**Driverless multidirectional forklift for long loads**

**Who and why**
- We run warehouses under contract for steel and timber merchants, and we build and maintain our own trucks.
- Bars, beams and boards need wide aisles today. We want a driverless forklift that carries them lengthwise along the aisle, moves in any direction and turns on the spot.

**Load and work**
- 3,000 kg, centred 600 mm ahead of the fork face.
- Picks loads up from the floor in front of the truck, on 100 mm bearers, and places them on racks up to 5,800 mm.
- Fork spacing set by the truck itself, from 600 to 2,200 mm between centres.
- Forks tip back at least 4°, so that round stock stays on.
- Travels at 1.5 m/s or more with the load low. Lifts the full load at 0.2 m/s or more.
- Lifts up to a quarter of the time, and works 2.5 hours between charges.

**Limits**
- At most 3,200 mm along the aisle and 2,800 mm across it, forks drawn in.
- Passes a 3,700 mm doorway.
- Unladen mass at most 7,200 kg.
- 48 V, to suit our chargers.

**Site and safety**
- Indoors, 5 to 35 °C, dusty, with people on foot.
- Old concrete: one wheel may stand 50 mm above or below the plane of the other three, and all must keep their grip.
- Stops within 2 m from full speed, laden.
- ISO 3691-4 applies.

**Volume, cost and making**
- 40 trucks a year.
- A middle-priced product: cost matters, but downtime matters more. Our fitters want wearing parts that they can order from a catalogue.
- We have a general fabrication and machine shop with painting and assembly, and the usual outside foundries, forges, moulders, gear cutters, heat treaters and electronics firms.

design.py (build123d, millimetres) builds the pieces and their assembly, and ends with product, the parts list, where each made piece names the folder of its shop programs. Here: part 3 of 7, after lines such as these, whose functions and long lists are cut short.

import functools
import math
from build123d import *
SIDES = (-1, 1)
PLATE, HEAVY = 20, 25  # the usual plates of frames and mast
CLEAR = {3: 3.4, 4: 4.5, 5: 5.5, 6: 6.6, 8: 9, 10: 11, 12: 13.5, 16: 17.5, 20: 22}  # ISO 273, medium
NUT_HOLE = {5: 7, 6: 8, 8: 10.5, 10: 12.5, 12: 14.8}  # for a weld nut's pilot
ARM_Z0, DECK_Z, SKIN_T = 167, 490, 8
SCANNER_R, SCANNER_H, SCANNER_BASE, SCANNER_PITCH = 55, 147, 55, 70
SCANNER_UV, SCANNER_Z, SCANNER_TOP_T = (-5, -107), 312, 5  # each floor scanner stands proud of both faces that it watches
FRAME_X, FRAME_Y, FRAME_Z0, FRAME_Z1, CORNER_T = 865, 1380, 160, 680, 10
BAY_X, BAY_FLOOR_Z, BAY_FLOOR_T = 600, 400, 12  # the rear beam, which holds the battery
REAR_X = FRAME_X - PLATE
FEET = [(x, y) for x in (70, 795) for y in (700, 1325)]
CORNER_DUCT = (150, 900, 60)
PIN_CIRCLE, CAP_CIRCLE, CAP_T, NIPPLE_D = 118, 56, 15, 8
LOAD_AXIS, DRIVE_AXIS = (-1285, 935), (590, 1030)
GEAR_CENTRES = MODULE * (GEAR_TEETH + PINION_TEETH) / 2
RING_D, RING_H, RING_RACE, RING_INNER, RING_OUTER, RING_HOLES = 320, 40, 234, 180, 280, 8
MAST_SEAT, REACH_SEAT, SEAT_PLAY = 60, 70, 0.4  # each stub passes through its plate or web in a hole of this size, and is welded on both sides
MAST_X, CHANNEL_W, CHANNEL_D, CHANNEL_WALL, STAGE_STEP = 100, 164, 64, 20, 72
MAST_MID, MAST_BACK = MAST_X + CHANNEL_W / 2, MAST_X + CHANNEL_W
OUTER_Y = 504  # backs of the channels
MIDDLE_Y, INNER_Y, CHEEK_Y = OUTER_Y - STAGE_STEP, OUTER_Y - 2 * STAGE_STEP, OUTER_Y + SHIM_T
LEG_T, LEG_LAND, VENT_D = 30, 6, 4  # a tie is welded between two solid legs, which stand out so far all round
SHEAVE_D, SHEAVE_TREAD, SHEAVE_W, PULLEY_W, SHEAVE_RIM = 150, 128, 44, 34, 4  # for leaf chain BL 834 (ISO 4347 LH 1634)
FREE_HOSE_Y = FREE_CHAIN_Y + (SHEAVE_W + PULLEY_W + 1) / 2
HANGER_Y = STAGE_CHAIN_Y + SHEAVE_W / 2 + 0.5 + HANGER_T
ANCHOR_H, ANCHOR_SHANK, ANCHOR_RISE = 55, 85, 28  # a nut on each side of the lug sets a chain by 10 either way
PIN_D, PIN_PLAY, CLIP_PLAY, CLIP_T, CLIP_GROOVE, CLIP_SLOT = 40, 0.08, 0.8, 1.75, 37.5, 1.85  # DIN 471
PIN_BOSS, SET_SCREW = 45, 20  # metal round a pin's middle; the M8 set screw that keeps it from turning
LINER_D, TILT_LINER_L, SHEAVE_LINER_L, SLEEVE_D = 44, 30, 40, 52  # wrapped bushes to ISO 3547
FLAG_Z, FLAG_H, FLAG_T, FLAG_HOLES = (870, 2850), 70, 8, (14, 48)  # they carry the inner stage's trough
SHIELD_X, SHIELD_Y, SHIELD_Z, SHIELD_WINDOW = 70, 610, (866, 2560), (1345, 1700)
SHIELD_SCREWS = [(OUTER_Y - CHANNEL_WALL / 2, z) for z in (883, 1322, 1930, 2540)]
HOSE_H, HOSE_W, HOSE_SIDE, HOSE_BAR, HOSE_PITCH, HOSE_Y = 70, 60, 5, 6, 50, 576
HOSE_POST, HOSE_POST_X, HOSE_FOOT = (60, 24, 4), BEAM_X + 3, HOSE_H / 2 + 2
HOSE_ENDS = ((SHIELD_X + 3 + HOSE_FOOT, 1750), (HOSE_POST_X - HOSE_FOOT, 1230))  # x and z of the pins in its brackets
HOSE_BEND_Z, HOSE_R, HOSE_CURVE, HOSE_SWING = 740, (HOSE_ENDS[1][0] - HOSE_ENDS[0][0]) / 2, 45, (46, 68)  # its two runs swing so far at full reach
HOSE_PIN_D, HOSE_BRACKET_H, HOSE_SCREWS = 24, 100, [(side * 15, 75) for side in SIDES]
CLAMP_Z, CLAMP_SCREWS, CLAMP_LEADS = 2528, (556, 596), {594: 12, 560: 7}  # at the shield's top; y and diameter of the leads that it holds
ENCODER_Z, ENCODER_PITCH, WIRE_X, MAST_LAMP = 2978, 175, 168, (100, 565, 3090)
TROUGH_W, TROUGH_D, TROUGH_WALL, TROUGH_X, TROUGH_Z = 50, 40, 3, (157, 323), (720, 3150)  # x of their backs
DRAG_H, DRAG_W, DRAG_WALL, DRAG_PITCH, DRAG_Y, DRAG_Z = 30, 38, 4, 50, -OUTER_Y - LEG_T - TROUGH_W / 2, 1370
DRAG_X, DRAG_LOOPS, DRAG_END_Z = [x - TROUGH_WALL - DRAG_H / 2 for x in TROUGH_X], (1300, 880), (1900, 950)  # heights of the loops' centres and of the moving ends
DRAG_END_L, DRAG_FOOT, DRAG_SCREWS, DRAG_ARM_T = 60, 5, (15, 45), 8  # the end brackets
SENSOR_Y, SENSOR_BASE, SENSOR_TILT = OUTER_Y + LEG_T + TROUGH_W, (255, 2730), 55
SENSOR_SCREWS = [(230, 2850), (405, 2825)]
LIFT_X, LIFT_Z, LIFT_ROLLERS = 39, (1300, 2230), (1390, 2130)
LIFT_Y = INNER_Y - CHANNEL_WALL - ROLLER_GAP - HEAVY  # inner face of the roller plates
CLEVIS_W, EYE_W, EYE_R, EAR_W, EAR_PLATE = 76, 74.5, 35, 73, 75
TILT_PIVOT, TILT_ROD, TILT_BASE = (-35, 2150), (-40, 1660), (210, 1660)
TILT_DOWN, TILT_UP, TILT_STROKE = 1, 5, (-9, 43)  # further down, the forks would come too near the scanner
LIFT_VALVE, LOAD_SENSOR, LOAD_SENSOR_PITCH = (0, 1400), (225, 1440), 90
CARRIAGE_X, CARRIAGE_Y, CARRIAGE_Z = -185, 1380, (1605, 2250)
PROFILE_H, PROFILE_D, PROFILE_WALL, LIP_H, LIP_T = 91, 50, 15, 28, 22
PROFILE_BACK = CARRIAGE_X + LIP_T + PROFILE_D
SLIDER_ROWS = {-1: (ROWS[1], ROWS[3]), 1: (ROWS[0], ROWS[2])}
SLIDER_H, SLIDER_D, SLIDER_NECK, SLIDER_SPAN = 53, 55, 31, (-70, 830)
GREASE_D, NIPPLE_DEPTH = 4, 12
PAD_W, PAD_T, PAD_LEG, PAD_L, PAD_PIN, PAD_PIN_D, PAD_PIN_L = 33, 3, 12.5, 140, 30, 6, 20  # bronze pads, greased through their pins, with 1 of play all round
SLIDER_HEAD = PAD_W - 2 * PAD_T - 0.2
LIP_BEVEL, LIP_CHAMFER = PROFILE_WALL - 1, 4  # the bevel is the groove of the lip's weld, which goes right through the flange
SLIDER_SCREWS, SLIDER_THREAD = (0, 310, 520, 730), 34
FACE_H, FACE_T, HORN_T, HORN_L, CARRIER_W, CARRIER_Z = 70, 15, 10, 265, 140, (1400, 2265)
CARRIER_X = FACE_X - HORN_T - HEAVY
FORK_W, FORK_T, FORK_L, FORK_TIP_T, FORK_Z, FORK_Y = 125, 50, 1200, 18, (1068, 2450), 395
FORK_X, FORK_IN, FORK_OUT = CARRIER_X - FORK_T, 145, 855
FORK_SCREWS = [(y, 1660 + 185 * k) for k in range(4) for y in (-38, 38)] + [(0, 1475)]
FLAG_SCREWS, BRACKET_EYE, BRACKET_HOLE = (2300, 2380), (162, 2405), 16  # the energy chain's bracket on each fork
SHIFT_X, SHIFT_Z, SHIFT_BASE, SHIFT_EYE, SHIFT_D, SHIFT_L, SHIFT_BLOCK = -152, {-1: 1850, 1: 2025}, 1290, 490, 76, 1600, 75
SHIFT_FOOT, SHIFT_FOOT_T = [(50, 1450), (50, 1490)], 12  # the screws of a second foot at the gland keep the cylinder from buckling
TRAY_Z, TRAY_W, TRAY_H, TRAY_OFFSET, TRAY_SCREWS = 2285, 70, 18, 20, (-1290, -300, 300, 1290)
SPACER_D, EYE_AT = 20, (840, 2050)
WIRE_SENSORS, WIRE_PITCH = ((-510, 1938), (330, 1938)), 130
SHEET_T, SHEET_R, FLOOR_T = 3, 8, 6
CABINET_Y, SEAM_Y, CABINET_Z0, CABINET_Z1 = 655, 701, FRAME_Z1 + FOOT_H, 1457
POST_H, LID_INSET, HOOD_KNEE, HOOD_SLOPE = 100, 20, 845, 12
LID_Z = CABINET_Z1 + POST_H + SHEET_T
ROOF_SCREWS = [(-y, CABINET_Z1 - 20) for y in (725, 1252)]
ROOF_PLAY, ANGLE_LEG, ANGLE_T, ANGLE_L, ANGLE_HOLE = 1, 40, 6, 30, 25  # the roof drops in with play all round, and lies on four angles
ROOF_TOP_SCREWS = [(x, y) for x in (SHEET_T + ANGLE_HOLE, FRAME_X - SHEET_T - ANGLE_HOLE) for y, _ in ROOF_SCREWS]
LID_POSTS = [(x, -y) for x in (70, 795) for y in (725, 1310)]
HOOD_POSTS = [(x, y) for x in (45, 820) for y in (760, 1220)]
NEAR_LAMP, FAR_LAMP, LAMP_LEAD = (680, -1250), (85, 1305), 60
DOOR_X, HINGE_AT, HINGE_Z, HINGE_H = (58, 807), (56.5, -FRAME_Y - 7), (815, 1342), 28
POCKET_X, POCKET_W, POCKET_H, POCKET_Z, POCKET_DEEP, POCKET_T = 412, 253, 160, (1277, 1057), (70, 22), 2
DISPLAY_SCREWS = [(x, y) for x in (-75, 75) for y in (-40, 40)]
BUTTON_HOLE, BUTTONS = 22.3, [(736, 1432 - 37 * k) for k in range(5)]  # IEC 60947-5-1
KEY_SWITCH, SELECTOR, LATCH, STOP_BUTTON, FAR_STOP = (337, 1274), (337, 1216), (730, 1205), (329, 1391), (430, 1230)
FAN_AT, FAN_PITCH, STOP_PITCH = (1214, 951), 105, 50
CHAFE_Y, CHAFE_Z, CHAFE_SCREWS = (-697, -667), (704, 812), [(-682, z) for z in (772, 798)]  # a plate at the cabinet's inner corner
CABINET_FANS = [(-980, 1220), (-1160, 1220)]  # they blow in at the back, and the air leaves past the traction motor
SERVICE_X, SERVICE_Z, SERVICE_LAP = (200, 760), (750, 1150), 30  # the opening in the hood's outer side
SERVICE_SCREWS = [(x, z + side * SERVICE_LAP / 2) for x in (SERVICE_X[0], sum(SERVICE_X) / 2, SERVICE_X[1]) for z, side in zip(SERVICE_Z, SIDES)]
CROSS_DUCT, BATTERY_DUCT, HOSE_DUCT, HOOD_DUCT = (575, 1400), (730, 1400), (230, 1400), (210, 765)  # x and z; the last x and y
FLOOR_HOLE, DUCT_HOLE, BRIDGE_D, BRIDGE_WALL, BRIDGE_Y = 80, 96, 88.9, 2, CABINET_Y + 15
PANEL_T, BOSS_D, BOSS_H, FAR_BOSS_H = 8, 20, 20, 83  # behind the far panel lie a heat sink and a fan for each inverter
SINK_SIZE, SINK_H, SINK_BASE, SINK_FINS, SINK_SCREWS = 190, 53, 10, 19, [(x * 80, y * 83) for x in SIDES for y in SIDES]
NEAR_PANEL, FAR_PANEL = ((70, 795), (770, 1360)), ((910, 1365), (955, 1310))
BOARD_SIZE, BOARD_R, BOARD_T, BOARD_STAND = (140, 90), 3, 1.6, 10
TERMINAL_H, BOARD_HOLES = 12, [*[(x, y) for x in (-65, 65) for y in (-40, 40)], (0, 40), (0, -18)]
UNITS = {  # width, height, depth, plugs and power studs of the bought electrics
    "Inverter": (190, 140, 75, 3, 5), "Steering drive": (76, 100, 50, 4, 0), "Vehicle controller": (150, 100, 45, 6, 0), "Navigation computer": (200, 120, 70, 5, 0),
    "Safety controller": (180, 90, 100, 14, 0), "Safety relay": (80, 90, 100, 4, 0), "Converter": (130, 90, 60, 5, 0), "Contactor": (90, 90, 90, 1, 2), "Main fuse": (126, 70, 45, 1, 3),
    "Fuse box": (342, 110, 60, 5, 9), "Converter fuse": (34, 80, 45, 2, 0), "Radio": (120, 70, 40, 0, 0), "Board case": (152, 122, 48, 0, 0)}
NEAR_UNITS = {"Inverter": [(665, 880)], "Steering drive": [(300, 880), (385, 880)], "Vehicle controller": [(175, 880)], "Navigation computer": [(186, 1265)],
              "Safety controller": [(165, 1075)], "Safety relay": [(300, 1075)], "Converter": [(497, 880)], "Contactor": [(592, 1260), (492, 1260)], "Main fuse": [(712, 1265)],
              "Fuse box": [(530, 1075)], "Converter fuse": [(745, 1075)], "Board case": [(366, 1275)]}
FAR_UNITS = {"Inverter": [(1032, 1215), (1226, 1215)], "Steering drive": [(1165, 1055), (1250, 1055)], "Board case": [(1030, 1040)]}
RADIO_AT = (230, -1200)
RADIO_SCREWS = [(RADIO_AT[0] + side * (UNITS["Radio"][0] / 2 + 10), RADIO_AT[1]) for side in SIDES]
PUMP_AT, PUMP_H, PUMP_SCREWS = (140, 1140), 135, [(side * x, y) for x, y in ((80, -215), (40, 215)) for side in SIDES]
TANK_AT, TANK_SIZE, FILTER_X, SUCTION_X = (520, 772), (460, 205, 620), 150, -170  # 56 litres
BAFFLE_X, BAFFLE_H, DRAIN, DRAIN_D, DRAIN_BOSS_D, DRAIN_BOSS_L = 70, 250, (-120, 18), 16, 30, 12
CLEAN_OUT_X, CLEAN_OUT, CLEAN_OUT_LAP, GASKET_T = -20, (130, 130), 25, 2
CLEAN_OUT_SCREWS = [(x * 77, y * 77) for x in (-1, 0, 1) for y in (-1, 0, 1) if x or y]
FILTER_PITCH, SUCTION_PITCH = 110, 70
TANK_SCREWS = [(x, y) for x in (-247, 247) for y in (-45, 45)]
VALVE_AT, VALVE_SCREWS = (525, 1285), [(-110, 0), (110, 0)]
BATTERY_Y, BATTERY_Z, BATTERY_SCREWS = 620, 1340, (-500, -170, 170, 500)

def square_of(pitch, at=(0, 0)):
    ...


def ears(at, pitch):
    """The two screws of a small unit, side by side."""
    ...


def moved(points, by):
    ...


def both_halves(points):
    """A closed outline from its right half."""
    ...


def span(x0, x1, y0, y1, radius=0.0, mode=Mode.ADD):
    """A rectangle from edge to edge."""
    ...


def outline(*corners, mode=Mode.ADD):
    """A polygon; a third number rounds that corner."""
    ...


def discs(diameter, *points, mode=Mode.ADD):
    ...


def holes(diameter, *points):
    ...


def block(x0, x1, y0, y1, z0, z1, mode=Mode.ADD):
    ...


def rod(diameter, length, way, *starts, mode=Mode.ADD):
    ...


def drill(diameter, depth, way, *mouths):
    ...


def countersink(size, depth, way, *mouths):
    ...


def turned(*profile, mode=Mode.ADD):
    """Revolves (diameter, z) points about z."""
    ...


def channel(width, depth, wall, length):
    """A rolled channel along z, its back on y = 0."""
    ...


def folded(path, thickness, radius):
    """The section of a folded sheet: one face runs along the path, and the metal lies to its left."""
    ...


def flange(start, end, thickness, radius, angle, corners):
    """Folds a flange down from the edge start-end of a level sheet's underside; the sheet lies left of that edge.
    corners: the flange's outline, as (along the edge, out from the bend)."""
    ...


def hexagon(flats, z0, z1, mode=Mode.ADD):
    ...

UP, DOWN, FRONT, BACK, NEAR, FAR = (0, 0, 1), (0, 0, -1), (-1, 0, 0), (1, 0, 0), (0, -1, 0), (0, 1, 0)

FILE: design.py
def grooved_pin(grip):
    """About its middle; a circlip's groove lies just beyond each end of the grip."""
    shank, groove = PIN_D - PIN_PLAY, grip / 2 + CLIP_PLAY
    end = groove + CLIP_SLOT + 4
    half = [(shank, groove), (CLIP_GROOVE, groove), (CLIP_GROOVE, groove + CLIP_SLOT), (shank, groove + CLIP_SLOT), (shank, end - 1), (shank - 2, end), (0, end)]
    with BuildPart() as pin:
        turned(*half, *[(d, -z) for d, z in reversed(half)])
    return pin.part


HEAD_GRIP, CROSSHEAD_GRIP, TILT_GRIP = 2 * HANGER_Y, 2 * FREE_HOSE_Y + PULLEY_W, CLEVIS_W + 2 * HEAVY


def make_head_shaft():
    return grooved_pin(HEAD_GRIP)


def make_crosshead_pin():
    return grooved_pin(CROSSHEAD_GRIP)


def make_tilt_pin():
    return grooved_pin(TILT_GRIP)


def make_circlip():
    with BuildPart() as ring:
        with BuildSketch():
            discs(CLIP_GROOVE + 7, (0, 0.9))
            span(-7.8, 7.8, -CLIP_GROOVE / 2 - 5, 0)
            holes(CLIP_GROOVE, (0, 0))
            span(-2.8, 2.8, -CLIP_GROOVE, 0, mode=Mode.SUBTRACT)
            holes(2.5, (-5.3, -21), (5.3, -21))
        extrude(amount=CLIP_T)
    return ring.part


def make_chain_anchor():
    with BuildPart() as anchor:
        block(-15, 15, -19, 19, 0, ANCHOR_H)
        rod(20, ANCHOR_SHANK, DOWN, (0, 0, 0))
        for y in (-8.5, 8.5):  # slots for the chain's leaves
            block(-15, 15, y - 4.3, y + 4.3, 25, ANCHOR_H, mode=Mode.SUBTRACT)
        rod(9.5, 38, FAR, (0, -19, ANCHOR_H - 14))
    return anchor.part


def make_stage_flag():
    """From the inner channel's face round the other two stages to the trough."""
    x, y = MAST_X - SHEET_T - FLAG_T, -OUTER_Y - LEG_T
    with BuildPart() as flag:
        extrude(Pos(0, 0, -FLAG_H / 2) * folded([(x, CHANNEL_D - INNER_Y - 2), (x, y), (TROUGH_X[0] - 4, y)], FLAG_T, 1.5 * FLAG_T), FLAG_H, dir=UP)
        drill(CLEAR[8], FLAG_T, BACK, *[(x, hole - INNER_Y, 0) for hole in FLAG_HOLES])
    return flag.part


def make_flag_shim():
    with BuildPart() as shim:
        with BuildSketch():
            span(INNER_Y - CHANNEL_D + 2, INNER_Y - 2, -FLAG_H / 2, FLAG_H / 2, 5)
            holes(CLEAR[8], *[(INNER_Y - y, 0) for y in FLAG_HOLES])
        extrude(amount=SHEET_T)
    return shim.part


def make_hose_shield():
    step, face = OUTER_Y + 11, MAST_X - SHEET_T
    with BuildPart() as shield:
        path = [(MAST_MID - 50, SHIELD_Y), (SHIELD_X, SHIELD_Y), (SHIELD_X, step), (face, step), (face, OUTER_Y - CHANNEL_WALL)]
        extrude(Pos(0, 0, SHIELD_Z[0]) * folded(path, SHEET_T, SHEET_T), SHIELD_Z[1] - SHIELD_Z[0], dir=UP)
        with BuildSketch(Plane.YZ.offset(SHIELD_X)):
            span(step + 18, SHIELD_Y - 18, *SHIELD_WINDOW, 6)
            discs(CLEAR[6], *moved(HOSE_SCREWS, (HOSE_Y, HOSE_ENDS[0][1])))
            discs(CLEAR[5], *[(y, CLAMP_Z) for y in CLAMP_SCREWS])
        extrude(amount=SHEET_T, mode=Mode.SUBTRACT)
        drill(CLEAR[6], SHEET_T, BACK, *[(face, y, z) for y, z in SHIELD_SCREWS])
    return shield.part


def hose_chain_run(top, curve):
    """It hangs from its pins on the y axis, and bends toward +x; curve: how much of the U it takes in. Its links are drawn as one piece"""
    length, half, inside = top - HOSE_BEND_Z, HOSE_H / 2, HOSE_W / 2 - HOSE_SIDE
    bend = Axis((HOSE_R, 0, -length), NEAR)
    links = [Pos(0, 0, -z) for z in range(int(length) - 12, 50, -HOSE_PITCH)]
    links += [Pos(bend.position) * Rot(0, -turn, 0) * Pos(-HOSE_R) for turn in range(12, curve, 15)]
    with BuildPart() as run:
        for side in SIDES:
            block(-half, half, side * inside, side * HOSE_W / 2, -length, -half - 5)
            block(-half, half, side * inside, side * (inside + HOSE_SIDE / 2), -half - 5, 0)
            rod(HOSE_H, HOSE_SIDE / 2, (0, side, 0), (0, side * inside, 0))
            rod(HOSE_PIN_D, HOSE_SIDE, (0, side, 0), (0, side * inside, 0))
            if curve:
                revolve(Pos(0, side * (inside + HOSE_SIDE / 2), -length) * Face.make_rect(HOSE_H, HOSE_SIDE), bend, curve)
        with Locations(*[link * Pos(side * (half - HOSE_BAR / 2 - 0.5)) for link in links for side in SIDES]):
            Box(HOSE_BAR - 1, 2 * inside + 2, 22)
    return run.part


def make_hose_chain_front_run():
    return hose_chain_run(HOSE_ENDS[0][1], HOSE_CURVE)


def make_hose_chain_rear_run():
    return hose_chain_run(HOSE_ENDS[1][1], 0)


def make_hose_chain_bracket():
    half, inside, cheek = HOSE_H / 2, HOSE_W / 2 - HOSE_SIDE, HOSE_SIDE / 2 - 0.2
    with BuildPart() as bracket:  # its foot lies toward -x
        block(-half, half, -HOSE_W / 2, HOSE_W / 2, half + 15, HOSE_BRACKET_H)
        block(-HOSE_FOOT, -half, -inside, inside, half + 15, HOSE_BRACKET_H)
        block(HOSE_BAR - half, half - HOSE_BAR, -inside, inside, 0, HOSE_BRACKET_H, mode=Mode.SUBTRACT)
        for side in SIDES:
            block(-half, half, side * HOSE_W / 2, side * (HOSE_W / 2 - cheek), 0, half + 15)
            rod(HOSE_H, cheek, (0, -side, 0), (0, side * HOSE_W / 2, 0))
        drill(HOSE_PIN_D + 0.3, HOSE_W, FAR, (0, -HOSE_W / 2, 0))
        drill(6, HOSE_FOOT - half + HOSE_BAR, BACK, *[(-HOSE_FOOT, y, z) for y, z in HOSE_SCREWS])
    return bracket.part


def make_cable_clamp():
    with BuildPart() as clamp:
        with BuildSketch(Plane.XY.offset(CLAMP_Z - 15)):
            span(SHIELD_X + SHEET_T, MAST_X + 12, CLAMP_SCREWS[0] - 8, CLAMP_SCREWS[1] + 8, 3)
            for y, diameter in CLAMP_LEADS.items():
                holes(diameter + 0.5, (MAST_X, y))
        extrude(amount=30)
        drill(5, 12, BACK, *[(SHIELD_X + SHEET_T, y, CLAMP_Z) for y in CLAMP_SCREWS])
    return clamp.part


def make_lamp_bracket():
    with BuildPart() as bracket:
        with BuildSketch():
            x, y, _ = MAST_LAMP
            outline((MAST_X, OUTER_Y), (x + 60, OUTER_Y), (x + 25, y + 25, 15), (x - 25, y + 25, 15), (x - 25, y - 25, 15))
            holes(CLEAR[8], (x, y))
        extrude(amount=SKIN_T)
    return bracket.part


def make_chain_trough():
    z0, z1 = TROUGH_Z
    with BuildPart() as trough:
        channel(TROUGH_W, TROUGH_D, TROUGH_WALL, z1 - z0)
        drill(5, TROUGH_WALL, FAR, *[(0, 0, end - z0 + z) for end in (z1 - DRAG_END_L, DRAG_END_Z[1]) for z in DRAG_SCREWS])
    return trough.part


def drag_bracket():
    """Upward from z = 0, its foot toward +x."""
    block(-DRAG_H / 2, DRAG_H / 2, -DRAG_W / 2, DRAG_W / 2, 0, DRAG_END_L)
    block(-DRAG_H / 2, DRAG_H / 2 - DRAG_FOOT, DRAG_WALL - DRAG_W / 2, DRAG_W / 2 - DRAG_WALL, 0, DRAG_END_L, mode=Mode.SUBTRACT)
    drill(CLEAR[5], DRAG_FOOT, FRONT, *[(DRAG_H / 2, 0, z) for z in DRAG_SCREWS])


def make_energy_chain():
    """The run that lies in a trough, under its fixed bracket."""
    x, y, length = DRAG_H / 2, DRAG_W / 2, TROUGH_Z[1] - DRAG_END_L - DRAG_Z
    with BuildPart() as chain:
        drag_bracket()
        block(-x, x, -y, y, -length, 0)
        block(DRAG_WALL - x, x - DRAG_WALL, DRAG_WALL - y, y - DRAG_WALL, -length, 0, mode=Mode.SUBTRACT)
        with Locations(*[(0, 0, -DRAG_PITCH * (k + 0.7)) for k in range(int(length / DRAG_PITCH))]):
            Box(DRAG_H, DRAG_W - 2 * DRAG_WALL, 0.6 * DRAG_PITCH, mode=Mode.SUBTRACT)
    return chain.part


def make_energy_chain_end():
    with BuildPart() as end:
        drag_bracket()
    return end.part


def make_sensor_arm():
    with BuildPart() as arm:
        with BuildSketch():
            outline((180, 2870, 20), (380, 2885, 40), (525, 2862, 30), (540, 2815), (576, 2812), (576, 2785), (536, 2783), (505, 2742, 30), (360, 2705, 30), (280, 2690, 20), (180, 2790, 20))
            holes(8, *SENSOR_SCREWS)
            holes(8, *[(410 + 22 * k, 2862 - 3 * k) for k in range(5)], *[(390 + 22 * k, 2730 + 5 * k) for k in range(5)])  # for cable ties
        extrude(amount=FLOOR_T)
    return arm.part


def sensor_frame():
    """The mast scanner's base: z along its axis, y outward from the arm."""
    tilt = math.radians(SENSOR_TILT)
    return Plane((SENSOR_BASE[0], -SENSOR_Y - FLOOR_T - SCANNER_R - 8, SENSOR_BASE[1]), x_dir=(-math.cos(tilt), 0, -math.sin(tilt)), z_dir=(-math.sin(tilt), 0, math.cos(tilt)))


def make_sensor_cradle():
    thickness, side = SCANNER_TOP_T, -SCANNER_R - 8
    screws = [sensor_frame().to_local_coords(Vector(x, -SENSOR_Y - FLOOR_T, z)) for x, z in SENSOR_SCREWS]
    with BuildPart() as cradle:
        section = folded([(side, 110), (side, -thickness), (SCANNER_R, -thickness)], thickness, thickness)
        extrude(Plane.YZ.offset(-SCANNER_R) * section, 2 * SCANNER_R, dir=BACK)
        with BuildSketch(Plane.XZ.offset(-side - thickness)):
            outline((0, 30), (0, 110), (-97, 110, 15), (-188, -74, 12), (-152, -94, 12), (-SCANNER_R - 25, 30, 10))
        extrude(amount=thickness)
        drill(CLEAR[8], thickness, FAR, *screws)
        drill(CLEAR[6], thickness, DOWN, *[(way * SCANNER_PITCH / 2, 0, 0) for way in SIDES])
        drill(22, thickness, DOWN, (0, 0, 0))  # for the plug
    return cradle.part


# ---------------------------------------------------------------- lift carriage


def make_roller_plate():
    with BuildPart() as plate:
        with BuildSketch():
            span(LIFT_X, MAST_BACK - 6, *LIFT_Z, 10)
            span(LIFT_X + 50, MAST_BACK - 56, TILT_BASE[1] + 90, LIFT_ROLLERS[1] - 90, 50, Mode.SUBTRACT)
            holes(MAST_SEAT, *[(MAST_MID, z) for z in LIFT_ROLLERS])
            holes(PIN_D, TILT_BASE)
        extrude(amount=HEAVY)
    return plate.part


def make_chain_arm():
    with BuildPart() as arm:  # from the near roller plate to the end of the first energy chain
        with BuildSketch():
            span(DRAG_Y - DRAG_W / 2, -LIFT_Y - 5, DRAG_END_Z[0], DRAG_END_Z[0] + DRAG_END_L, 5)
            holes(5, *[(DRAG_Y, DRAG_END_Z[0] + z) for z in DRAG_SCREWS])
        extrude(amount=DRAG_ARM_T)
    return arm.part


def make_upper_yoke():
    with BuildPart() as yoke:
        with BuildSketch():
            span(-LIFT_Y, LIFT_Y, 2040, LIFT_Z[1] - 10)
        extrude(amount=HEAVY)
    return yoke.part


def make_lower_yoke():
    with BuildPart() as yoke:
        with BuildSketch():
            span(-LIFT_Y, LIFT_Y, LIFT_Z[0] + 10, 1580)
            with Locations((0, 1520)):
                SlotOverall(2 * FREE_HOSE_Y + 60, 50, mode=Mode.SUBTRACT)  # for the hoses
        extrude(amount=HEAVY)
        drill(6, 14, UP, *[(y, z, 0) for y, z in moved(VALVE_SCREWS, LIFT_VALVE) + moved([(0, side * LOAD_SENSOR_PITCH / 2) for side in SIDES], LOAD_SENSOR)])
    return yoke.part


def make_tilt_ear():
    with BuildPart() as ear:
        with BuildSketch():
            x, z = TILT_PIVOT
            outline((LIFT_X, z - 90), (LIFT_X, z + 55), (x - 45, z + 45, 40), (x - 45, z - 40, 40))
            holes(LINER_D, TILT_PIVOT)
        extrude(amount=EAR_W)
    return ear.part


def make_cylinder_lug():
    with BuildPart() as lug:
        with BuildSketch():
            x, z = TILT_BASE
            outline((LIFT_X + HEAVY, 1430), (x + PIN_BOSS, z - PIN_BOSS, 30), (x + PIN_BOSS, z + PIN_BOSS, 38), (LIFT_X + HEAVY + 60, z + PIN_BOSS, 40), (LIFT_X + HEAVY, 1570))
            holes(PIN_D, TILT_BASE)
        extrude(amount=HEAVY)
        drill(8, PIN_BOSS, FRONT, (x + PIN_BOSS, z, HEAVY / 2))
    return lug.part


def make_tilt_barrel():
    with BuildPart() as barrel:
        rod(2 * EYE_R, EYE_W, FAR, (0, -EYE_W / 2, 0))
        rod(73, 165, BACK, (20, 0, 0))
        block(60, 150, -20, 20, 25, 62)  # load-holding valve
        drill(63, 30 + TILT_STROKE[1] - TILT_STROKE[0], BACK, (73 + TILT_STROKE[0], 0, 0))
        drill(35.1, 90, BACK, (100, 0, 0))
        drill(PIN_D, EYE_W, FAR, (0, -EYE_W / 2, 0))
    return barrel.part


def make_tilt_rod():
    with BuildPart() as piston:
        eye = TILT_BASE[0] - TILT_ROD[0]
        rod(62.9, 30, BACK, (73, 0, 0))
        rod(35, eye - 100, BACK, (100, 0, 0))
        rod(2 * EYE_R, EYE_W, FAR, (eye, -EYE_W / 2, 0))
        drill(PIN_D, EYE_W, FAR, (eye, -EYE_W / 2, 0))
    return piston.part


# ---------------------------------------------------------------- fork positioner
# Each slotted profile is a channel with two welded lips
# The lips have full-penetration welds, made against a copper bar in the channel, which leaves their roots flush; the grooves are welded full


def make_slide_channel():
    with BuildPart() as profile:
        channel(PROFILE_H, PROFILE_D, PROFILE_WALL, 2 * CARRIAGE_Y)
    return profile.part


def make_slide_lip():
    """Its outer edge lies toward -x, and its front toward +y."""
    x, y = LIP_H / 2, LIP_T / 2
    with BuildPart() as lip:
        with BuildSketch():
            outline((x, -y), (x, y), (LIP_CHAMFER - x, y), (-x, y - LIP_CHAMFER), (-x, LIP_BEVEL - y), (LIP_BEVEL - x, -y))
        extrude(amount=2 * CARRIAGE_Y)
    return lip.part


def make_end_upright():
    z0, z1 = CARRIAGE_Z
    with BuildPart() as upright:
        with BuildSketch():
            span(1080, CARRIAGE_Y, z0, z1)
            span(900, 1205, z0 + 2 * PROFILE_H - 10, z1 - 2 * PROFILE_H + 10, 35, Mode.SUBTRACT)
            holes(20, *[(SHIFT_BASE, z) for z in SHIFT_Z.values()])
        extrude(amount=HEAVY)
        drill(8, 20, NEAR, (TRAY_SCREWS[-1], z1, HEAVY / 2))
    return upright.part


def make_lashing_eye():
    with BuildPart() as eye:  # welded to the back of the upper profiles
        with BuildSketch():
            outline((-16, -16, 15), (16, -16, 15), (16, 20), (-6, 55), (-16, 55))
            holes(18, (0, 0))
        extrude(amount=FLOOR_T)
    return eye.part


def make_centre_plate():
    z0, z1 = CARRIAGE_Z
    with BuildPart() as plate:
        with BuildSketch():
            wing, depth = 740, 2 * PROFILE_H  # wings back the profiles where the forks stand wide
            outline(*both_halves([(wing, z0), (wing, z0 + depth - 20, 15), (420, z0 + depth, 20), (420, z1 - depth, 20), (wing, z1 - depth + 20, 15), (wing, z1)]))
            span(-600, -400, WIRE_SENSORS[0][1] - 45, WIRE_SENSORS[0][1] + 45, 15)
            span(-110, 110, z0 + 2 * PROFILE_H + 3, z1 - 2 * PROFILE_H - 3, 20, Mode.SUBTRACT)  # for the hoses
        extrude(amount=HEAVY)
        drill(6, 14, UP, *[(y, z, 0) for at in WIRE_SENSORS for y, z in ears(at, WIRE_PITCH)])
        drill(8, 20, NEAR, *[(y, z1, HEAVY / 2) for y in TRAY_SCREWS[1:3]])
        drill(10, 18, UP, *[(side * (along - SHIFT_BASE), SHIFT_Z[side] - side * across, 0) for side in SIDES for across, along in SHIFT_FOOT])
    return plate.part


def make_tilt_rib():
    with BuildPart() as rib:
        with BuildSketch():
            x0, x1 = PROFILE_BACK + HEAVY, TILT_PIVOT[0] + PIN_BOSS
            z0, z1 = TILT_ROD[1] - PIN_BOSS, TILT_PIVOT[1] + PIN_BOSS
            outline((x0, z0), (x1, z0, 35), (x1, z1, 35), (TILT_PIVOT[0] - 20, z1, 20), (x0, CARRIAGE_Z[1] - 15))
            holes(PIN_D, TILT_PIVOT, TILT_ROD)
        extrude(amount=HEAVY)
        drill(8, PIN_BOSS, NEAR, (TILT_PIVOT[0], z1, HEAVY / 2))
        drill(8, PIN_BOSS, FAR, (TILT_ROD[0], z0, HEAVY / 2))
    return rib.part


PAD_PINS = [(x, SLIDER_HEAD / 2 - SLIDER_D) for x in (SLIDER_SPAN[0] + PAD_PIN, SLIDER_SPAN[1] - PAD_PIN)]

def make_slider():
    """Along x from the fork's middle; the neck's face lies on z = 0."""
    with BuildPart() as slider:
        block(*SLIDER_SPAN, -SLIDER_H / 2, SLIDER_H / 2, -SLIDER_D, SLIDER_HEAD - SLIDER_D)
        block(*SLIDER_SPAN, -SLIDER_NECK / 2, SLIDER_NECK / 2, SLIDER_HEAD - SLIDER_D, 0)
        drill(16, SLIDER_THREAD, DOWN, *[(x, 0, 0) for x in SLIDER_SCREWS])
        drill(PAD_PIN_D, SLIDER_H, FAR, *[(x, -SLIDER_H / 2, z) for x, z in PAD_PINS])
        for end, way, (_, z) in zip(SLIDER_SPAN, (BACK, FRONT), PAD_PINS):  # from the grease nipples to the pins
            drill(NIPPLE_D, NIPPLE_DEPTH, way, (end, 0, z))
            drill(GREASE_D, PAD_PIN, way, (end, 0, z))
    return slider.part


def make_slide_pad():
    """Along z from the slider's end; it wraps an edge of the slider's head."""
    with BuildPart() as pad:
        channel(PAD_W, PAD_LEG, PAD_T, PAD_L)
        drill(PAD_PIN_D, PAD_T, FAR, (0, 0, PAD_PIN))
    return pad.part


def make_pad_pin():
    with BuildPart() as pin:  # ISO 8752
        turned((3.6, 0), (PAD_PIN_D - 0.6, 0), (PAD_PIN_D, -0.5), (PAD_PIN_D, 1 - PAD_PIN_L), (PAD_PIN_D - 0.6, -PAD_PIN_L), (3.6, -PAD_PIN_L))
    return pin.part


def make_face_bar():
    with BuildPart() as bar:
        with BuildSketch():
            span(*SLIDER_SPAN, -FACE_H / 2, FACE_H / 2)
        extrude(amount=FACE_T)
        countersink(16, FACE_T, DOWN, *[(x, 0, FACE_T) for x in SLIDER_SCREWS])
    return bar.part


def make_horn():
    with BuildPart() as horn:
        with BuildSketch():
            half = FACE_H / 2 - 7
            outline((SLIDER_SPAN[0] + 5, -half), (HORN_L - 90, -half, 100), (HORN_L, -14, 12), (HORN_L, 14, 12), (HORN_L - 90, half, 100), (SLIDER_SPAN[0] + 5, half))
            holes(32, (0, 0))
        extrude(amount=HORN_T)
    return horn.part


def carrier(side):
    """About the fork's middle; the ear for the cylinder's rod points outward."""
    ear, z = side * (SHIFT_EYE - FORK_Y), SHIFT_Z[side]
    with BuildPart() as plate:
        with BuildSketch():
            span(-CARRIER_W / 2, CARRIER_W / 2, *CARRIER_Z, 10)
            span(0, ear + side * 40, z - 40, z + 40, 30)
            holes(16, *FORK_SCREWS)
            holes(CLEAR[20], (ear, z))
            holes(32, *[(0, row) for row in SLIDER_ROWS[side]])  # to reach the sliders' screws
        extrude(amount=HEAVY)
    return plate.part


def make_near_carrier():
    return carrier(-1)


def make_far_carrier():
    return carrier(1)


def make_fork():
    """Its side lies on z = 0; x = 0 is the shank's face and y the height."""
    z0, z1 = FORK_Z
    with BuildPart() as fork:
        with BuildSketch():
            outline((-FORK_L, z0 + FORK_T), (-FORK_L, z0 + FORK_T - FORK_TIP_T), (-FORK_L / 2, z0), (FORK_T, z0, 45), (FORK_T, z1), (0, z1), (0, z0 + FORK_T, 20))
        extrude(amount=FORK_W)
        with BuildSketch(Plane.XZ.offset(-z0 - FORK_T)):  # the tip's corners
            for edge, way in ((0, 1), (FORK_W, -1)):
                outline((-FORK_L, edge), (60 - FORK_L, edge), (-FORK_L, edge + way * 25))
        extrude(amount=FORK_T, mode=Mode.SUBTRACT)
        countersink(16, FORK_T, BACK, *[(0, z, FORK_W / 2 + y) for y, z in FORK_SCREWS])
        drill(6, 14, DOWN, *[(FORK_T / 2, z, FORK_W) for z in FLAG_SCREWS])
        drill(12, 28, NEAR, (FORK_T / 2, z1, FORK_W / 2))
    return fork.part


def make_chain_bracket():
    with BuildPart() as bracket:
        with BuildSketch():
            outline((8, FLAG_SCREWS[0] - 20, 5), (FORK_T, FLAG_SCREWS[0] - 20), (FORK_T + 25, 2385), (184, 2385, 10), (184, 2425, 10), (8, 2425, 5))
            holes(CLEAR[6], *[(FORK_T / 2, z) for z in FLAG_SCREWS])
            holes(BRACKET_HOLE, BRACKET_EYE)  # the lead leaves the energy chain here
        extrude(amount=SHEET_T)
    return bracket.part


def make_shift_barrel():
    with BuildPart() as barrel:  # along z from its anchor screw
        back, travel = PROFILE_BACK - SHIFT_X, FORK_IN + FORK_OUT
        with BuildSketch(Plane.YZ.offset(back)):
            RectangleRounded(80, 100, 14)
        extrude(amount=-SHIFT_BLOCK)
        turned((0, 45), (SHIFT_D - 8, 45), (SHIFT_D - 8, SHIFT_L - 90), (SHIFT_D, SHIFT_L - 90), (SHIFT_D, SHIFT_L), (0, SHIFT_L))
        block(back - SHIFT_FOOT_T, back, -20, SHIFT_FOOT[0][0] + 14, SHIFT_FOOT[0][1] - 16, SHIFT_FOOT[1][1] + 16)
        drill(CLEAR[10], SHIFT_FOOT_T, FRONT, *[(back, *at) for at in SHIFT_FOOT])
        drill(56, travel + 40, DOWN, (0, 0, SHIFT_L - 60))
        drill(35.1, 60, DOWN, (0, 0, SHIFT_L))
        drill(CLEAR[20], SHIFT_BLOCK, FRONT, (back, 0, 0))
    return barrel.part


def make_shift_rod():
    with BuildPart() as piston:
        eye, start, front = SHIFT_BASE + SHIFT_EYE, SHIFT_L - 100 - FORK_OUT, CARRIER_X + HEAVY - SHIFT_X
        turned((0, start), (55.9, start), (55.9, start + 40), (35, start + 40), (35, eye - 20), (0, eye - 20))
        rod(60, 25 - front, BACK, (front, 0, eye))
        drill(20, 35, BACK, (front, 0, eye))
    return piston.part


def make_chain_tray():
    with BuildPart() as tray:
        channel(TRAY_W, TRAY_H, SHEET_T, 2 * CARRIAGE_Y)
        drill(CLEAR[8], SHEET_T, FAR, *[(-TRAY_OFFSET, 0, y + CARRIAGE_Y) for y in TRAY_SCREWS])
    return tray.part


def make_tray_spacer():
    with BuildPart() as spacer:
        turned((CLEAR[8], 0), (SPACER_D, 0), (SPACER_D, TRAY_Z - CARRIAGE_Z[1]), (CLEAR[8], TRAY_Z - CARRIAGE_Z[1]))
    return spacer.part


# ---------------------------------------------------------------- control cabinet (near) and machine hood (far)


def cabinet_wall(path):
    extrude(Pos(0, 0, CABINET_Z0) * folded(path, SHEET_T, SHEET_R), CABINET_Z1 - CABINET_Z0, dir=UP)


def make_cabinet_front():
    with BuildPart() as panel:
        cabinet_wall([(0, -SEAM_Y - 1), (0, -FRAME_Y), (DOOR_X[0] - 3, -FRAME_Y)])
        drill(CLEAR[6], SHEET_T, BACK, *[(0, y, z) for y, z in ROOF_SCREWS])
    return panel.part


def fan_grille(x, at):
    """Rings with a cross bar, and the fan's screw holes, through a wall at x."""
    with BuildSketch(Plane.YZ.offset(x), mode=Mode.PRIVATE) as grille:
        for diameter in (116, 92, 68, 44):
            discs(diameter, at)
            holes(diameter - 14, at)
        span(at[0] - 60, at[0] + 60, at[1] - 3, at[1] + 3, mode=Mode.SUBTRACT)
        discs(CLEAR[4], *square_of(FAN_PITCH, at))
    extrude(grille.sketch, SHEET_T, dir=BACK, mode=Mode.SUBTRACT)


def make_cabinet_back():
    with BuildPart() as panel:
        add(make_cabinet_front().mirror(Plane.YZ.offset(FRAME_X / 2)))
        for at in CABINET_FANS:
            fan_grille(FRAME_X - SHEET_T, at)
    return panel.part


def make_cabinet_side():
    with BuildPart() as panel:
        cabinet_wall([(FRAME_X, 1 - SEAM_Y), (FRAME_X, -CABINET_Y), (0, -CABINET_Y), (0, 1 - SEAM_Y)])
        drill(DUCT_HOLE, SHEET_T, NEAR, *[(x, -CABINET_Y, z) for x, z in (CROSS_DUCT, BATTERY_DUCT)])
        drill(NUT_HOLE[6], SHEET_T, BACK, *[(0, y, z) for y, z in CHAFE_SCREWS])
    return panel.part


def make_chafe_plate():
    with BuildPart() as plate:
        with BuildSketch():
            span(*CHAFE_Y, *CHAFE_Z, 4)
            holes(CLEAR[6], *CHAFE_SCREWS)
        extrude(amount=SHEET_T)
    return plate.part


def cabinet_floor():
    """For the far side; the near one lies the other way up."""
    span(SHEET_T, FRAME_X - SHEET_T, CABINET_Y + SHEET_T, FRAME_Y - SHEET_T, SHEET_R + 1)
    holes(CLEAR[10], *FEET)
    holes(RING_D, DRIVE_AXIS)  # it lets the cooling air out, and a key reach the ring's screws
    x, y = DRIVE_AXIS[0] - GEAR_CENTRES, DRIVE_AXIS[1]
    span(x - 75, x + 75, y - 75, y + 300, 15, Mode.SUBTRACT)  # the steering motor lifts out here


def make_cabinet_floor():
    with BuildPart() as floor:
        with BuildSketch():
            cabinet_floor()
            holes(FLOOR_HOLE, CORNER_DUCT[:2])
        extrude(amount=FLOOR_T)
    return floor.part


def make_cabinet_roof():
    inset = SHEET_T + ROOF_PLAY
    with BuildPart() as roof:
        with BuildSketch():
            span(inset, FRAME_X - inset, inset - FRAME_Y, -CABINET_Y - inset, SHEET_R)
            holes(NUT_HOLE[6], *LID_POSTS, *RADIO_SCREWS)
            holes(CLEAR[6] + ROOF_PLAY, *ROOF_TOP_SCREWS)
            holes(40, (RADIO_AT[0], RADIO_AT[1] + 90), (NEAR_LAMP[0], NEAR_LAMP[1] + LAMP_LEAD))
        extrude(amount=SHEET_T)
    return roof.part


def make_roof_angle():
    """Its leg along x carries the roof, and the one along y lies on the wall."""
    with BuildPart() as angle:
        block(0, ANGLE_LEG, 0, ANGLE_LEG, -ANGLE_L / 2, ANGLE_L / 2)
        block(ANGLE_T, ANGLE_LEG, ANGLE_T, ANGLE_LEG, -ANGLE_L / 2, ANGLE_L / 2, mode=Mode.SUBTRACT)
        drill(6, ANGLE_T, FAR, (ANGLE_HOLE, 0, 0))
        drill(6, ANGLE_T, BACK, (0, CABINET_Z1 - SHEET_T - ROOF_SCREWS[0][1], 0))
    return angle.part


def make_cabinet_lid():
    lean, reach, relief = 10, 92, 3
    inset, under = LID_INSET + SHEET_R, LID_Z - SHEET_T
    corners = [(inset, inset - FRAME_Y), (FRAME_X - inset, inset - FRAME_Y), (FRAME_X - inset, -CABINET_Y - inset), (inset, -CABINET_Y - inset)]
    top, bottom = relief + SHEET_R - 1, relief + SHEET_R - 1 + (reach - relief) * math.sin(math.radians(lean))
    with BuildPart() as lid:
        with BuildSketch(Plane.XY.offset(under)):
            outline(*corners)
            with Locations(*corners):
                Rectangle(2 * relief, 2 * relief, mode=Mode.SUBTRACT)
            holes(CLEAR[6], *LID_POSTS)
            holes(CLEAR[8], NEAR_LAMP)
            holes(12, (NEAR_LAMP[0], NEAR_LAMP[1] + LAMP_LEAD))
        extrude(amount=SHEET_T)
        for a, b in zip(corners, corners[1:] + corners[:1]):
            a, b = Vector(*a, under), Vector(*b, under)
            along, length = (b - a).normalized(), (b - a).length - 2 * relief
            flange(a + along * relief, b - along * relief, SHEET_T, SHEET_R, 90 - lean,
                   [(0, 0), (length, 0), (length, relief), (length + top, relief), (length + bottom, reach), (-bottom, reach), (-top, relief), (0, relief)])
        skirt = lid.faces().filter_by(GeomType.PLANE).filter_by(lambda f: f.normal_at().Y < -0.9).sort_by(SortBy.AREA)[-2:].sort_by(Axis.Y)[0]
        with BuildSketch(Plane(skirt.center(), x_dir=BACK, z_dir=skirt.normal_at())):  # the radio's window
            outline((-325, 28, 5), (-118, 28, 5), (-128, -24, 5), (-280, -24, 5))
        extrude(amount=-SHEET_T, mode=Mode.SUBTRACT)
    return lid.part


def make_door():
    with BuildPart() as door:
        with BuildSketch():
            span(*DOOR_X, CABINET_Z0 + 1, CABINET_Z1 - 1, 3)
            for z in POCKET_Z:
                span(POCKET_X, POCKET_X + POCKET_W, z, z + POCKET_H, 3, Mode.SUBTRACT)
            holes(BUTTON_HOLE, *BUTTONS, KEY_SWITCH, SELECTOR, LATCH)
            holes(12, STOP_BUTTON)
            holes(CLEAR[4], *ears(STOP_BUTTON, STOP_PITCH))
        extrude(amount=SHEET_T)
    return door.part


def display_frame():
    """The middle of a pocket's sloping back; the pocket's origin is its lower left corner on the door's inside."""
    top, bottom = POCKET_DEEP
    return Plane((POCKET_W / 2, (top + bottom) / 2, POCKET_H / 2), x_dir=BACK, z_dir=(0, -POCKET_H, top - bottom))


def make_display_pocket():
    with BuildPart() as pocket:
        extrude(Plane.YZ * folded([(0, POCKET_H), (POCKET_DEEP[0], POCKET_H), (POCKET_DEEP[1], 0), (0, 0)], POCKET_T, POCKET_T), POCKET_W, dir=BACK)
        with BuildSketch(display_frame()):
            discs(CLEAR[4], *DISPLAY_SCREWS)
            Circle(15)
        extrude(amount=-POCKET_T, mode=Mode.SUBTRACT)
    return pocket.part


def make_pocket_cheek():
    with BuildPart() as cheek:
        with BuildSketch():
            outline((0, -5), (POCKET_DEEP[1] + 4, -5, 3), (POCKET_DEEP[0] + 7, POCKET_H + 5, 3), (0, POCKET_H + 5))
        extrude(amount=POCKET_T)
    return cheek.part


def panel_screws(panel):
    (u0, u1), (z0, z1) = panel
    return [(u, z) for u in (u0 + 14, u1 - 14) for z in (z0 + 14, z1 - 14)]


def unit_screws(units):
    """Each unit has an ear above and one below."""
    return [(u, z + side * (UNITS[name][1] / 2 + 8)) for name, places in units.items() for u, z in places for side in SIDES]


def mounting_panel(panel, units, sinks=()):
    with BuildPart() as plate:  # the inverters lie on it in heat paste
        with BuildSketch():
            span(*panel[0], *panel[1], 8)
            holes(CLEAR[8], *panel_screws(panel))
            holes(6, *unit_screws(units))
            for at in sinks:
                holes(CLEAR[5], *moved(SINK_SCREWS, at))
        extrude(amount=PANEL_T)
    return plate.part


def make_control_panel():
    return mounting_panel(NEAR_PANEL, NEAR_UNITS)


def make_inverter_panel():
    return mounting_panel(FAR_PANEL, FAR_UNITS, FAR_UNITS["Inverter"])


def make_panel_boss():
    with BuildPart() as boss:
        turned((8, 0), (BOSS_D, 0), (BOSS_D, BOSS_H), (8, BOSS_H))
    return boss.part


def make_inverter_boss():
    with BuildPart() as boss:
        rod(BOSS_D, FAR_BOSS_H, UP, (0, 0, 0))
        drill(8, BOSS_H, DOWN, (0, 0, FAR_BOSS_H))
    return boss.part


def make_output_board():
    with BuildPart() as board:
        with BuildSketch():
            RectangleRounded(*BOARD_SIZE, BOARD_R)
            holes(3.2, *BOARD_HOLES)
        extrude(amount=BOARD_T)
    return board.part


def hood_drop(y):
    """How far the hood's top has fallen at y."""
    return max(y - HOOD_KNEE, 0) * math.tan(math.radians(HOOD_SLOPE))


HOOD_EDGE = FRAME_Y - SHEET_R - SHEET_T - 8  # the slope ends short of the bends
HOOD_LOW = CABINET_Z1 - hood_drop(HOOD_EDGE)
HOOD_LID = [(FRAME_Y, HOOD_LOW + 2), (FRAME_Y - LID_INSET, LID_Z - hood_drop(FRAME_Y - LID_INSET)), (HOOD_KNEE, LID_Z), (CABINET_Y + LID_INSET, LID_Z), (CABINET_Y, CABINET_Z1 + 2)]


def hood_top(x, y):
    """A place on the outside of the hood's lid."""
    return Pos(x, y, LID_Z - hood_drop(y)) * Rot(-HOOD_SLOPE * (y > HOOD_KNEE), 0, 0)


def make_hood_shell():
    with BuildPart() as shell:
        cabinet_wall([(FRAME_X, SEAM_Y + 1), (FRAME_X, FRAME_Y), (0, FRAME_Y), (0, SEAM_Y + 1)])
        with BuildSketch(Plane.YZ):
            outline((HOOD_KNEE, CABINET_Z1), (HOOD_EDGE, HOOD_LOW), (FRAME_Y, HOOD_LOW), (FRAME_Y, CABINET_Z1))
        extrude(amount=FRAME_X, mode=Mode.SUBTRACT)
        fan_grille(0, FAN_AT)
        for at in FAR_UNITS["Inverter"]:  # fresh air for the heat sinks
            fan_grille(FRAME_X - SHEET_T, at)
        with BuildSketch(Plane.XZ.offset(-FRAME_Y)):  # to reach valves, pump, brake and steering motor
            span(*SERVICE_X, *SERVICE_Z, 20)
            discs(NUT_HOLE[8], *SERVICE_SCREWS)
        extrude(amount=SHEET_T, mode=Mode.SUBTRACT)
        drill(12, SHEET_T, NEAR, (FAR_STOP[0], FRAME_Y, FAR_STOP[1]))
        drill(CLEAR[4], SHEET_T, NEAR, *[(x, FRAME_Y, z) for x, z in ears(FAR_STOP, STOP_PITCH)])
    return shell.part


def make_service_cover():
    with BuildPart() as cover:
        with BuildSketch():
            span(SERVICE_X[0] - SERVICE_LAP, SERVICE_X[1] + SERVICE_LAP, SERVICE_Z[0] - SERVICE_LAP, SERVICE_Z[1] + SERVICE_LAP, 12)
            holes(CLEAR[8], *SERVICE_SCREWS)
        extrude(amount=SHEET_T)
    return cover.part


def make_hood_side():
    with BuildPart() as panel:
        cabinet_wall([(0, SEAM_Y - 1), (0, CABINET_Y), (FRAME_X, CABINET_Y), (FRAME_X, SEAM_Y - 1)])
        drill(DUCT_HOLE, SHEET_T, FAR, *[(x, CABINET_Y, z) for x, z in (CROSS_DUCT, HOSE_DUCT)])
    return panel.part


def make_cable_bridge():
    with BuildPart() as bridge:  # between the cabinets, ahead of the battery, which lifts out past it
        rod(BRIDGE_D, 2 * BRIDGE_Y, UP, (0, 0, -BRIDGE_Y))
        drill(BRIDGE_D - 2 * BRIDGE_WALL, 2 * BRIDGE_Y, UP, (0, 0, -BRIDGE_Y))
    return bridge.part


FLOOR_NUTS = moved(PUMP_SCREWS, PUMP_AT) + moved(TANK_SCREWS, TANK_AT) + moved(VALVE_SCREWS, VALVE_AT)


def make_hood_floor():
    with BuildPart() as floor:
        with BuildSketch():
            cabinet_floor()
            holes(FLOOR_HOLE, HOOD_DUCT)
            holes(NUT_HOLE[10], *FLOOR_NUTS)
        extrude(amount=FLOOR_T)
    return floor.part


def make_hood_lid():
    with BuildPart() as lid:
        extrude(Plane.YZ.offset(SHEET_T) * folded(HOOD_LID, SHEET_T, SHEET_R), FRAME_X - 2 * SHEET_T, dir=BACK)
        for diameter, points in ((CLEAR[6], HOOD_POSTS), (CLEAR[8], [FAR_LAMP]), (12, moved([FAR_LAMP], (LAMP_LEAD, 0)))):
            with Locations(*[hood_top(x, y) for x, y in points]):
                Cylinder(diameter / 2, 3 * SHEET_T, mode=Mode.SUBTRACT)
    return lid.part


def make_hood_gable():
    with BuildPart() as gable:
        with BuildSketch():
            outline(HOOD_LID[0], *[(y, z, SHEET_R + SHEET_T) for y, z in HOOD_LID[1:-1]], HOOD_LID[-1], (HOOD_KNEE, CABINET_Z1 + 2), (HOOD_EDGE, HOOD_LOW + 2))
        extrude(amount=SHEET_T)
    return gable.part


def make_lid_lug():
    with BuildPart() as lug:
        with BuildSketch():
            wall = SHEET_T - HOOD_POSTS[0][0]
            outline((wall, -30), (18, -15, 10), (18, 15, 10), (wall, 30))
            holes(6, (0, 0))
        extrude(amount=FLOOR_T)
    return lug.part


def make_tank_base():
    with BuildPart() as base:
        with BuildSketch():
            RectangleRounded(TANK_SIZE[0] + 64, TANK_SIZE[1] + 14, 10)
            holes(CLEAR[10], *TANK_SCREWS)
        extrude(amount=FLOOR_T)
    return base.part


def make_tank_wall():
    x, y = TANK_SIZE[0] / 2, TANK_SIZE[1] / 2
    with BuildPart() as wall:  # with the tank's front it closes the tank
        extrude(folded([(SHEET_T - x, -y), (x, -y), (x, y)], SHEET_T, SHEET_R), TANK_SIZE[2], dir=UP)
    return wall.part


def make_tank_front():
    with BuildPart() as wall:
        add(make_tank_wall().rotate(Axis.Z, 180))
        drill(DRAIN_D + 2, SHEET_T, NEAR, (DRAIN[0], TANK_SIZE[1] / 2, DRAIN[1]))
    return wall.part


def make_tank_baffle():
    with BuildPart() as baffle:  # between return and suction; its cut corners let it drain
        with BuildSketch():
            y = TANK_SIZE[1] / 2 - SHEET_T
            outline(*both_halves([(y - 25, 0), (y, 25), (y, BAFFLE_H)]))
        extrude(amount=SHEET_T)
    return baffle.part


def make_drain_boss():
    with BuildPart() as boss:
        turned((DRAIN_D, 0), (DRAIN_BOSS_D, 0), (DRAIN_BOSS_D, DRAIN_BOSS_L), (DRAIN_D, DRAIN_BOSS_L))
    return boss.part


def make_drain_plug():
    with BuildPart() as plug:  # DIN 908
        turned((0, -DRAIN_BOSS_L), (DRAIN_D, -DRAIN_BOSS_L), (DRAIN_D, 0), (21, 0), (21, 4), (0, 4))
        hexagon(8, -3.5, 4, Mode.SUBTRACT)
    return plug.part


def clean_out_plate():
    RectangleRounded(CLEAN_OUT[0] + 2 * CLEAN_OUT_LAP, CLEAN_OUT[1] + 2 * CLEAN_OUT_LAP, 12)
    holes(CLEAR[6], *CLEAN_OUT_SCREWS)


def make_tank_cover():
    with BuildPart() as cover:
        with BuildSketch():
            clean_out_plate()
        extrude(amount=FLOOR_T)
    return cover.part


def make_tank_gasket():
    with BuildPart() as gasket:
        with BuildSketch():
            clean_out_plate()
            RectangleRounded(*CLEAN_OUT, 20, mode=Mode.SUBTRACT)
        extrude(amount=GASKET_T)
    return gasket.part


def make_tank_top():
    with BuildPart() as top:
        with BuildSketch():
            RectangleRounded(TANK_SIZE[0] + 14, TANK_SIZE[1] + 14, 10)
            holes(72, (FILTER_X, 0))
            holes(36, (SUCTION_X, 0))
            with Locations((CLEAN_OUT_X, 0)):
                RectangleRounded(*CLEAN_OUT, 20, mode=Mode.SUBTRACT)
            holes(6, *ears((FILTER_X, 0), FILTER_PITCH), *ears((SUCTION_X, 0), SUCTION_PITCH), *moved(CLEAN_OUT_SCREWS, (CLEAN_OUT_X, 0)))
        extrude(amount=FLOOR_T)
    return top.part


# ---------------------------------------------------------------- bought hydraulics, electrics and fittings


def make_pump_motor():
    with BuildPart() as motor:
        rod(240, 400, FAR, (0, -200, PUMP_H))
        for (x, y), way in zip(PUMP_SCREWS[1::2], SIDES):
            block(-x - 14, x + 14, y - way * 60, y + way * 15, 0, 14)
            block(-x - 14, x + 14, y - way * 60, y - way * 20, 0, 70)
        block(-50, 50, -140, 0, PUMP_H + 100, PUMP_H + 150)  # terminal box
        drill(CLEAR[10], 14, UP, *[(x, y, 0) for x, y in PUMP_SCREWS])
    return motor.part


def make_gear_pump():
    with BuildPart() as pump:
        with BuildSketch(Plane.XZ.offset(200)):
            span(-55, 55, PUMP_H - 70, PUMP_H + 55, 25)
        extrude(amount=130)
        rod(44, 80, UP, (0, -280, PUMP_H))  # suction
        rod(30, 80, BACK, (0, -260, PUMP_H))  # pressure
    return pump.part


def make_return_filter():
    with BuildPart() as bowl:
        turned((0, -470), (30, -470), (30, -220), (70, -220), (70, 0), (90, 0), (90, 45), (70, 45), (70, 62), (0, 62))
        block(-66, 66, -14, 14, 0, 6)
        rod(30, 70, FAR, (0, 0, 25))
        drill(CLEAR[6], 6, UP, *[(x, y, 0) for x, y in ears((0, 0), FILTER_PITCH)])
    return bowl.part


def make_suction_pipe():
    with BuildPart() as pipe:
        block(-46, 46, -24, 24, 0, 6)
        rod(35, 600, DOWN, (0, 0, 30))
        drill(28, 600, DOWN, (0, 0, 30))
        drill(CLEAR[6], 6, UP, *[(x, y, 0) for x, y in ears((0, 0), SUCTION_PITCH)])
    return pipe.part


def valve_block(length, width, height, valves, screw):
    with BuildPart() as manifold:
        block(-length / 2 - 25, length / 2 + 25, -width / 2, width / 2, 0, 6 if screw < 10 else 14)
        block(-length / 2, length / 2, -width / 2, width / 2, 0, height)
        rod(28, 45, FAR, *[((k - (valves - 1) / 2) * length / valves, width / 2, height / 2) for k in range(valves)])  # solenoids
        drill(CLEAR[screw], 14, UP, *[(x, y, 0) for x, y in ears((0, 0), length + 30)])
    return manifold.part


def make_main_valve_block():
    return valve_block(190, 80, 110, 5, 10)


def make_carriage_valve_block():
    return valve_block(190, 80, 55, 3, 6)


def make_battery():
    z0 = BAY_FLOOR_Z + BAY_FLOOR_T
    with BuildPart() as battery:
        with BuildSketch(Plane.XY.offset(z0)):
            span(BAY_X + PLATE + 5, REAR_X - 3, -BATTERY_Y, BATTERY_Y, 15)
        extrude(amount=BATTERY_Z - z0)
        block(REAR_X - 10, FRAME_X, 60 - BATTERY_Y, BATTERY_Y - 60, FRAME_Z1, FRAME_Z1 + 10)
        block(BATTERY_DUCT[0] - 45, BATTERY_DUCT[0] + 45, -420, -320, BATTERY_Z, BATTERY_Z + 88)  # its connector, which also takes the charger's plug
        for y in (-250, 250):  # lifting eyes
            block(BATTERY_DUCT[0] - 30, BATTERY_DUCT[0] + 30, y - 6, y + 6, BATTERY_Z, BATTERY_Z + 60)
            drill(30, 12, FAR, (BATTERY_DUCT[0], y - 6, BATTERY_Z + 30))
        drill(CLEAR[10], 10, UP, *[(FRAME_X - PLATE / 2, y, FRAME_Z1) for y in BATTERY_SCREWS])
    return battery.part


def sockets(name):
    """Where a unit's plugs lie, in rows of seven at most, and its studs."""
    width, height, _, plugs, studs = UNITS[name]
    row = min(plugs, 7)
    return ([((k % row - (row - 1) / 2) * width / row, (k // row - 0.5) * height / 2) for k in range(plugs)],
            [((k - (studs - 1) / 2) * width / studs, height / 4) for k in range(studs)])


def unit_ears(height):
    block(-12, 12, -height / 2 - 15, height / 2 + 15, 0, 4)
    drill(CLEAR[6], 4, UP, *[(0, side * (height / 2 + 8), 0) for side in SIDES])


def electric_unit(name, fins=0):
    """A case on z = 0, with a screw ear above and below; on its face its plugs, and above them its fins or its studs, one for each cable."""
    width, height, depth, *_ = UNITS[name]
    with BuildPart() as case:
        with BuildSketch():
            RectangleRounded(width, height, 5)
        extrude(amount=depth - 12)
        unit_ears(height)
        if fins:
            with Locations((0, height / 4 - 4, depth - 6)), GridLocations(width / fins, 0, fins, 1):
                Box(3, height / 2 - 10, 12)
        for diameter, points in zip((16, 24), sockets(name)):
            if points:
                rod(diameter, 12, UP, *[(x, y, depth - 12) for x, y in points])
    return case.part


def make_heat_sink():
    with BuildPart() as sink:  # its fins stand upright
        block(-SINK_SIZE / 2, SINK_SIZE / 2, -SINK_SIZE / 2, SINK_SIZE / 2, 0, SINK_BASE)
        with Locations((0, 0, SINK_H / 2)), GridLocations(SINK_SIZE / SINK_FINS, 0, SINK_FINS, 1):
            Box(2.5, SINK_SIZE, SINK_H)
        drill(5, SINK_BASE - 1, UP, *[(x, y, 0) for x, y in SINK_SCREWS])
        drill(8, 2, UP, *[(x, y, 0) for x, y in unit_screws({"Inverter": [(0, 0)]})])
    return sink.part
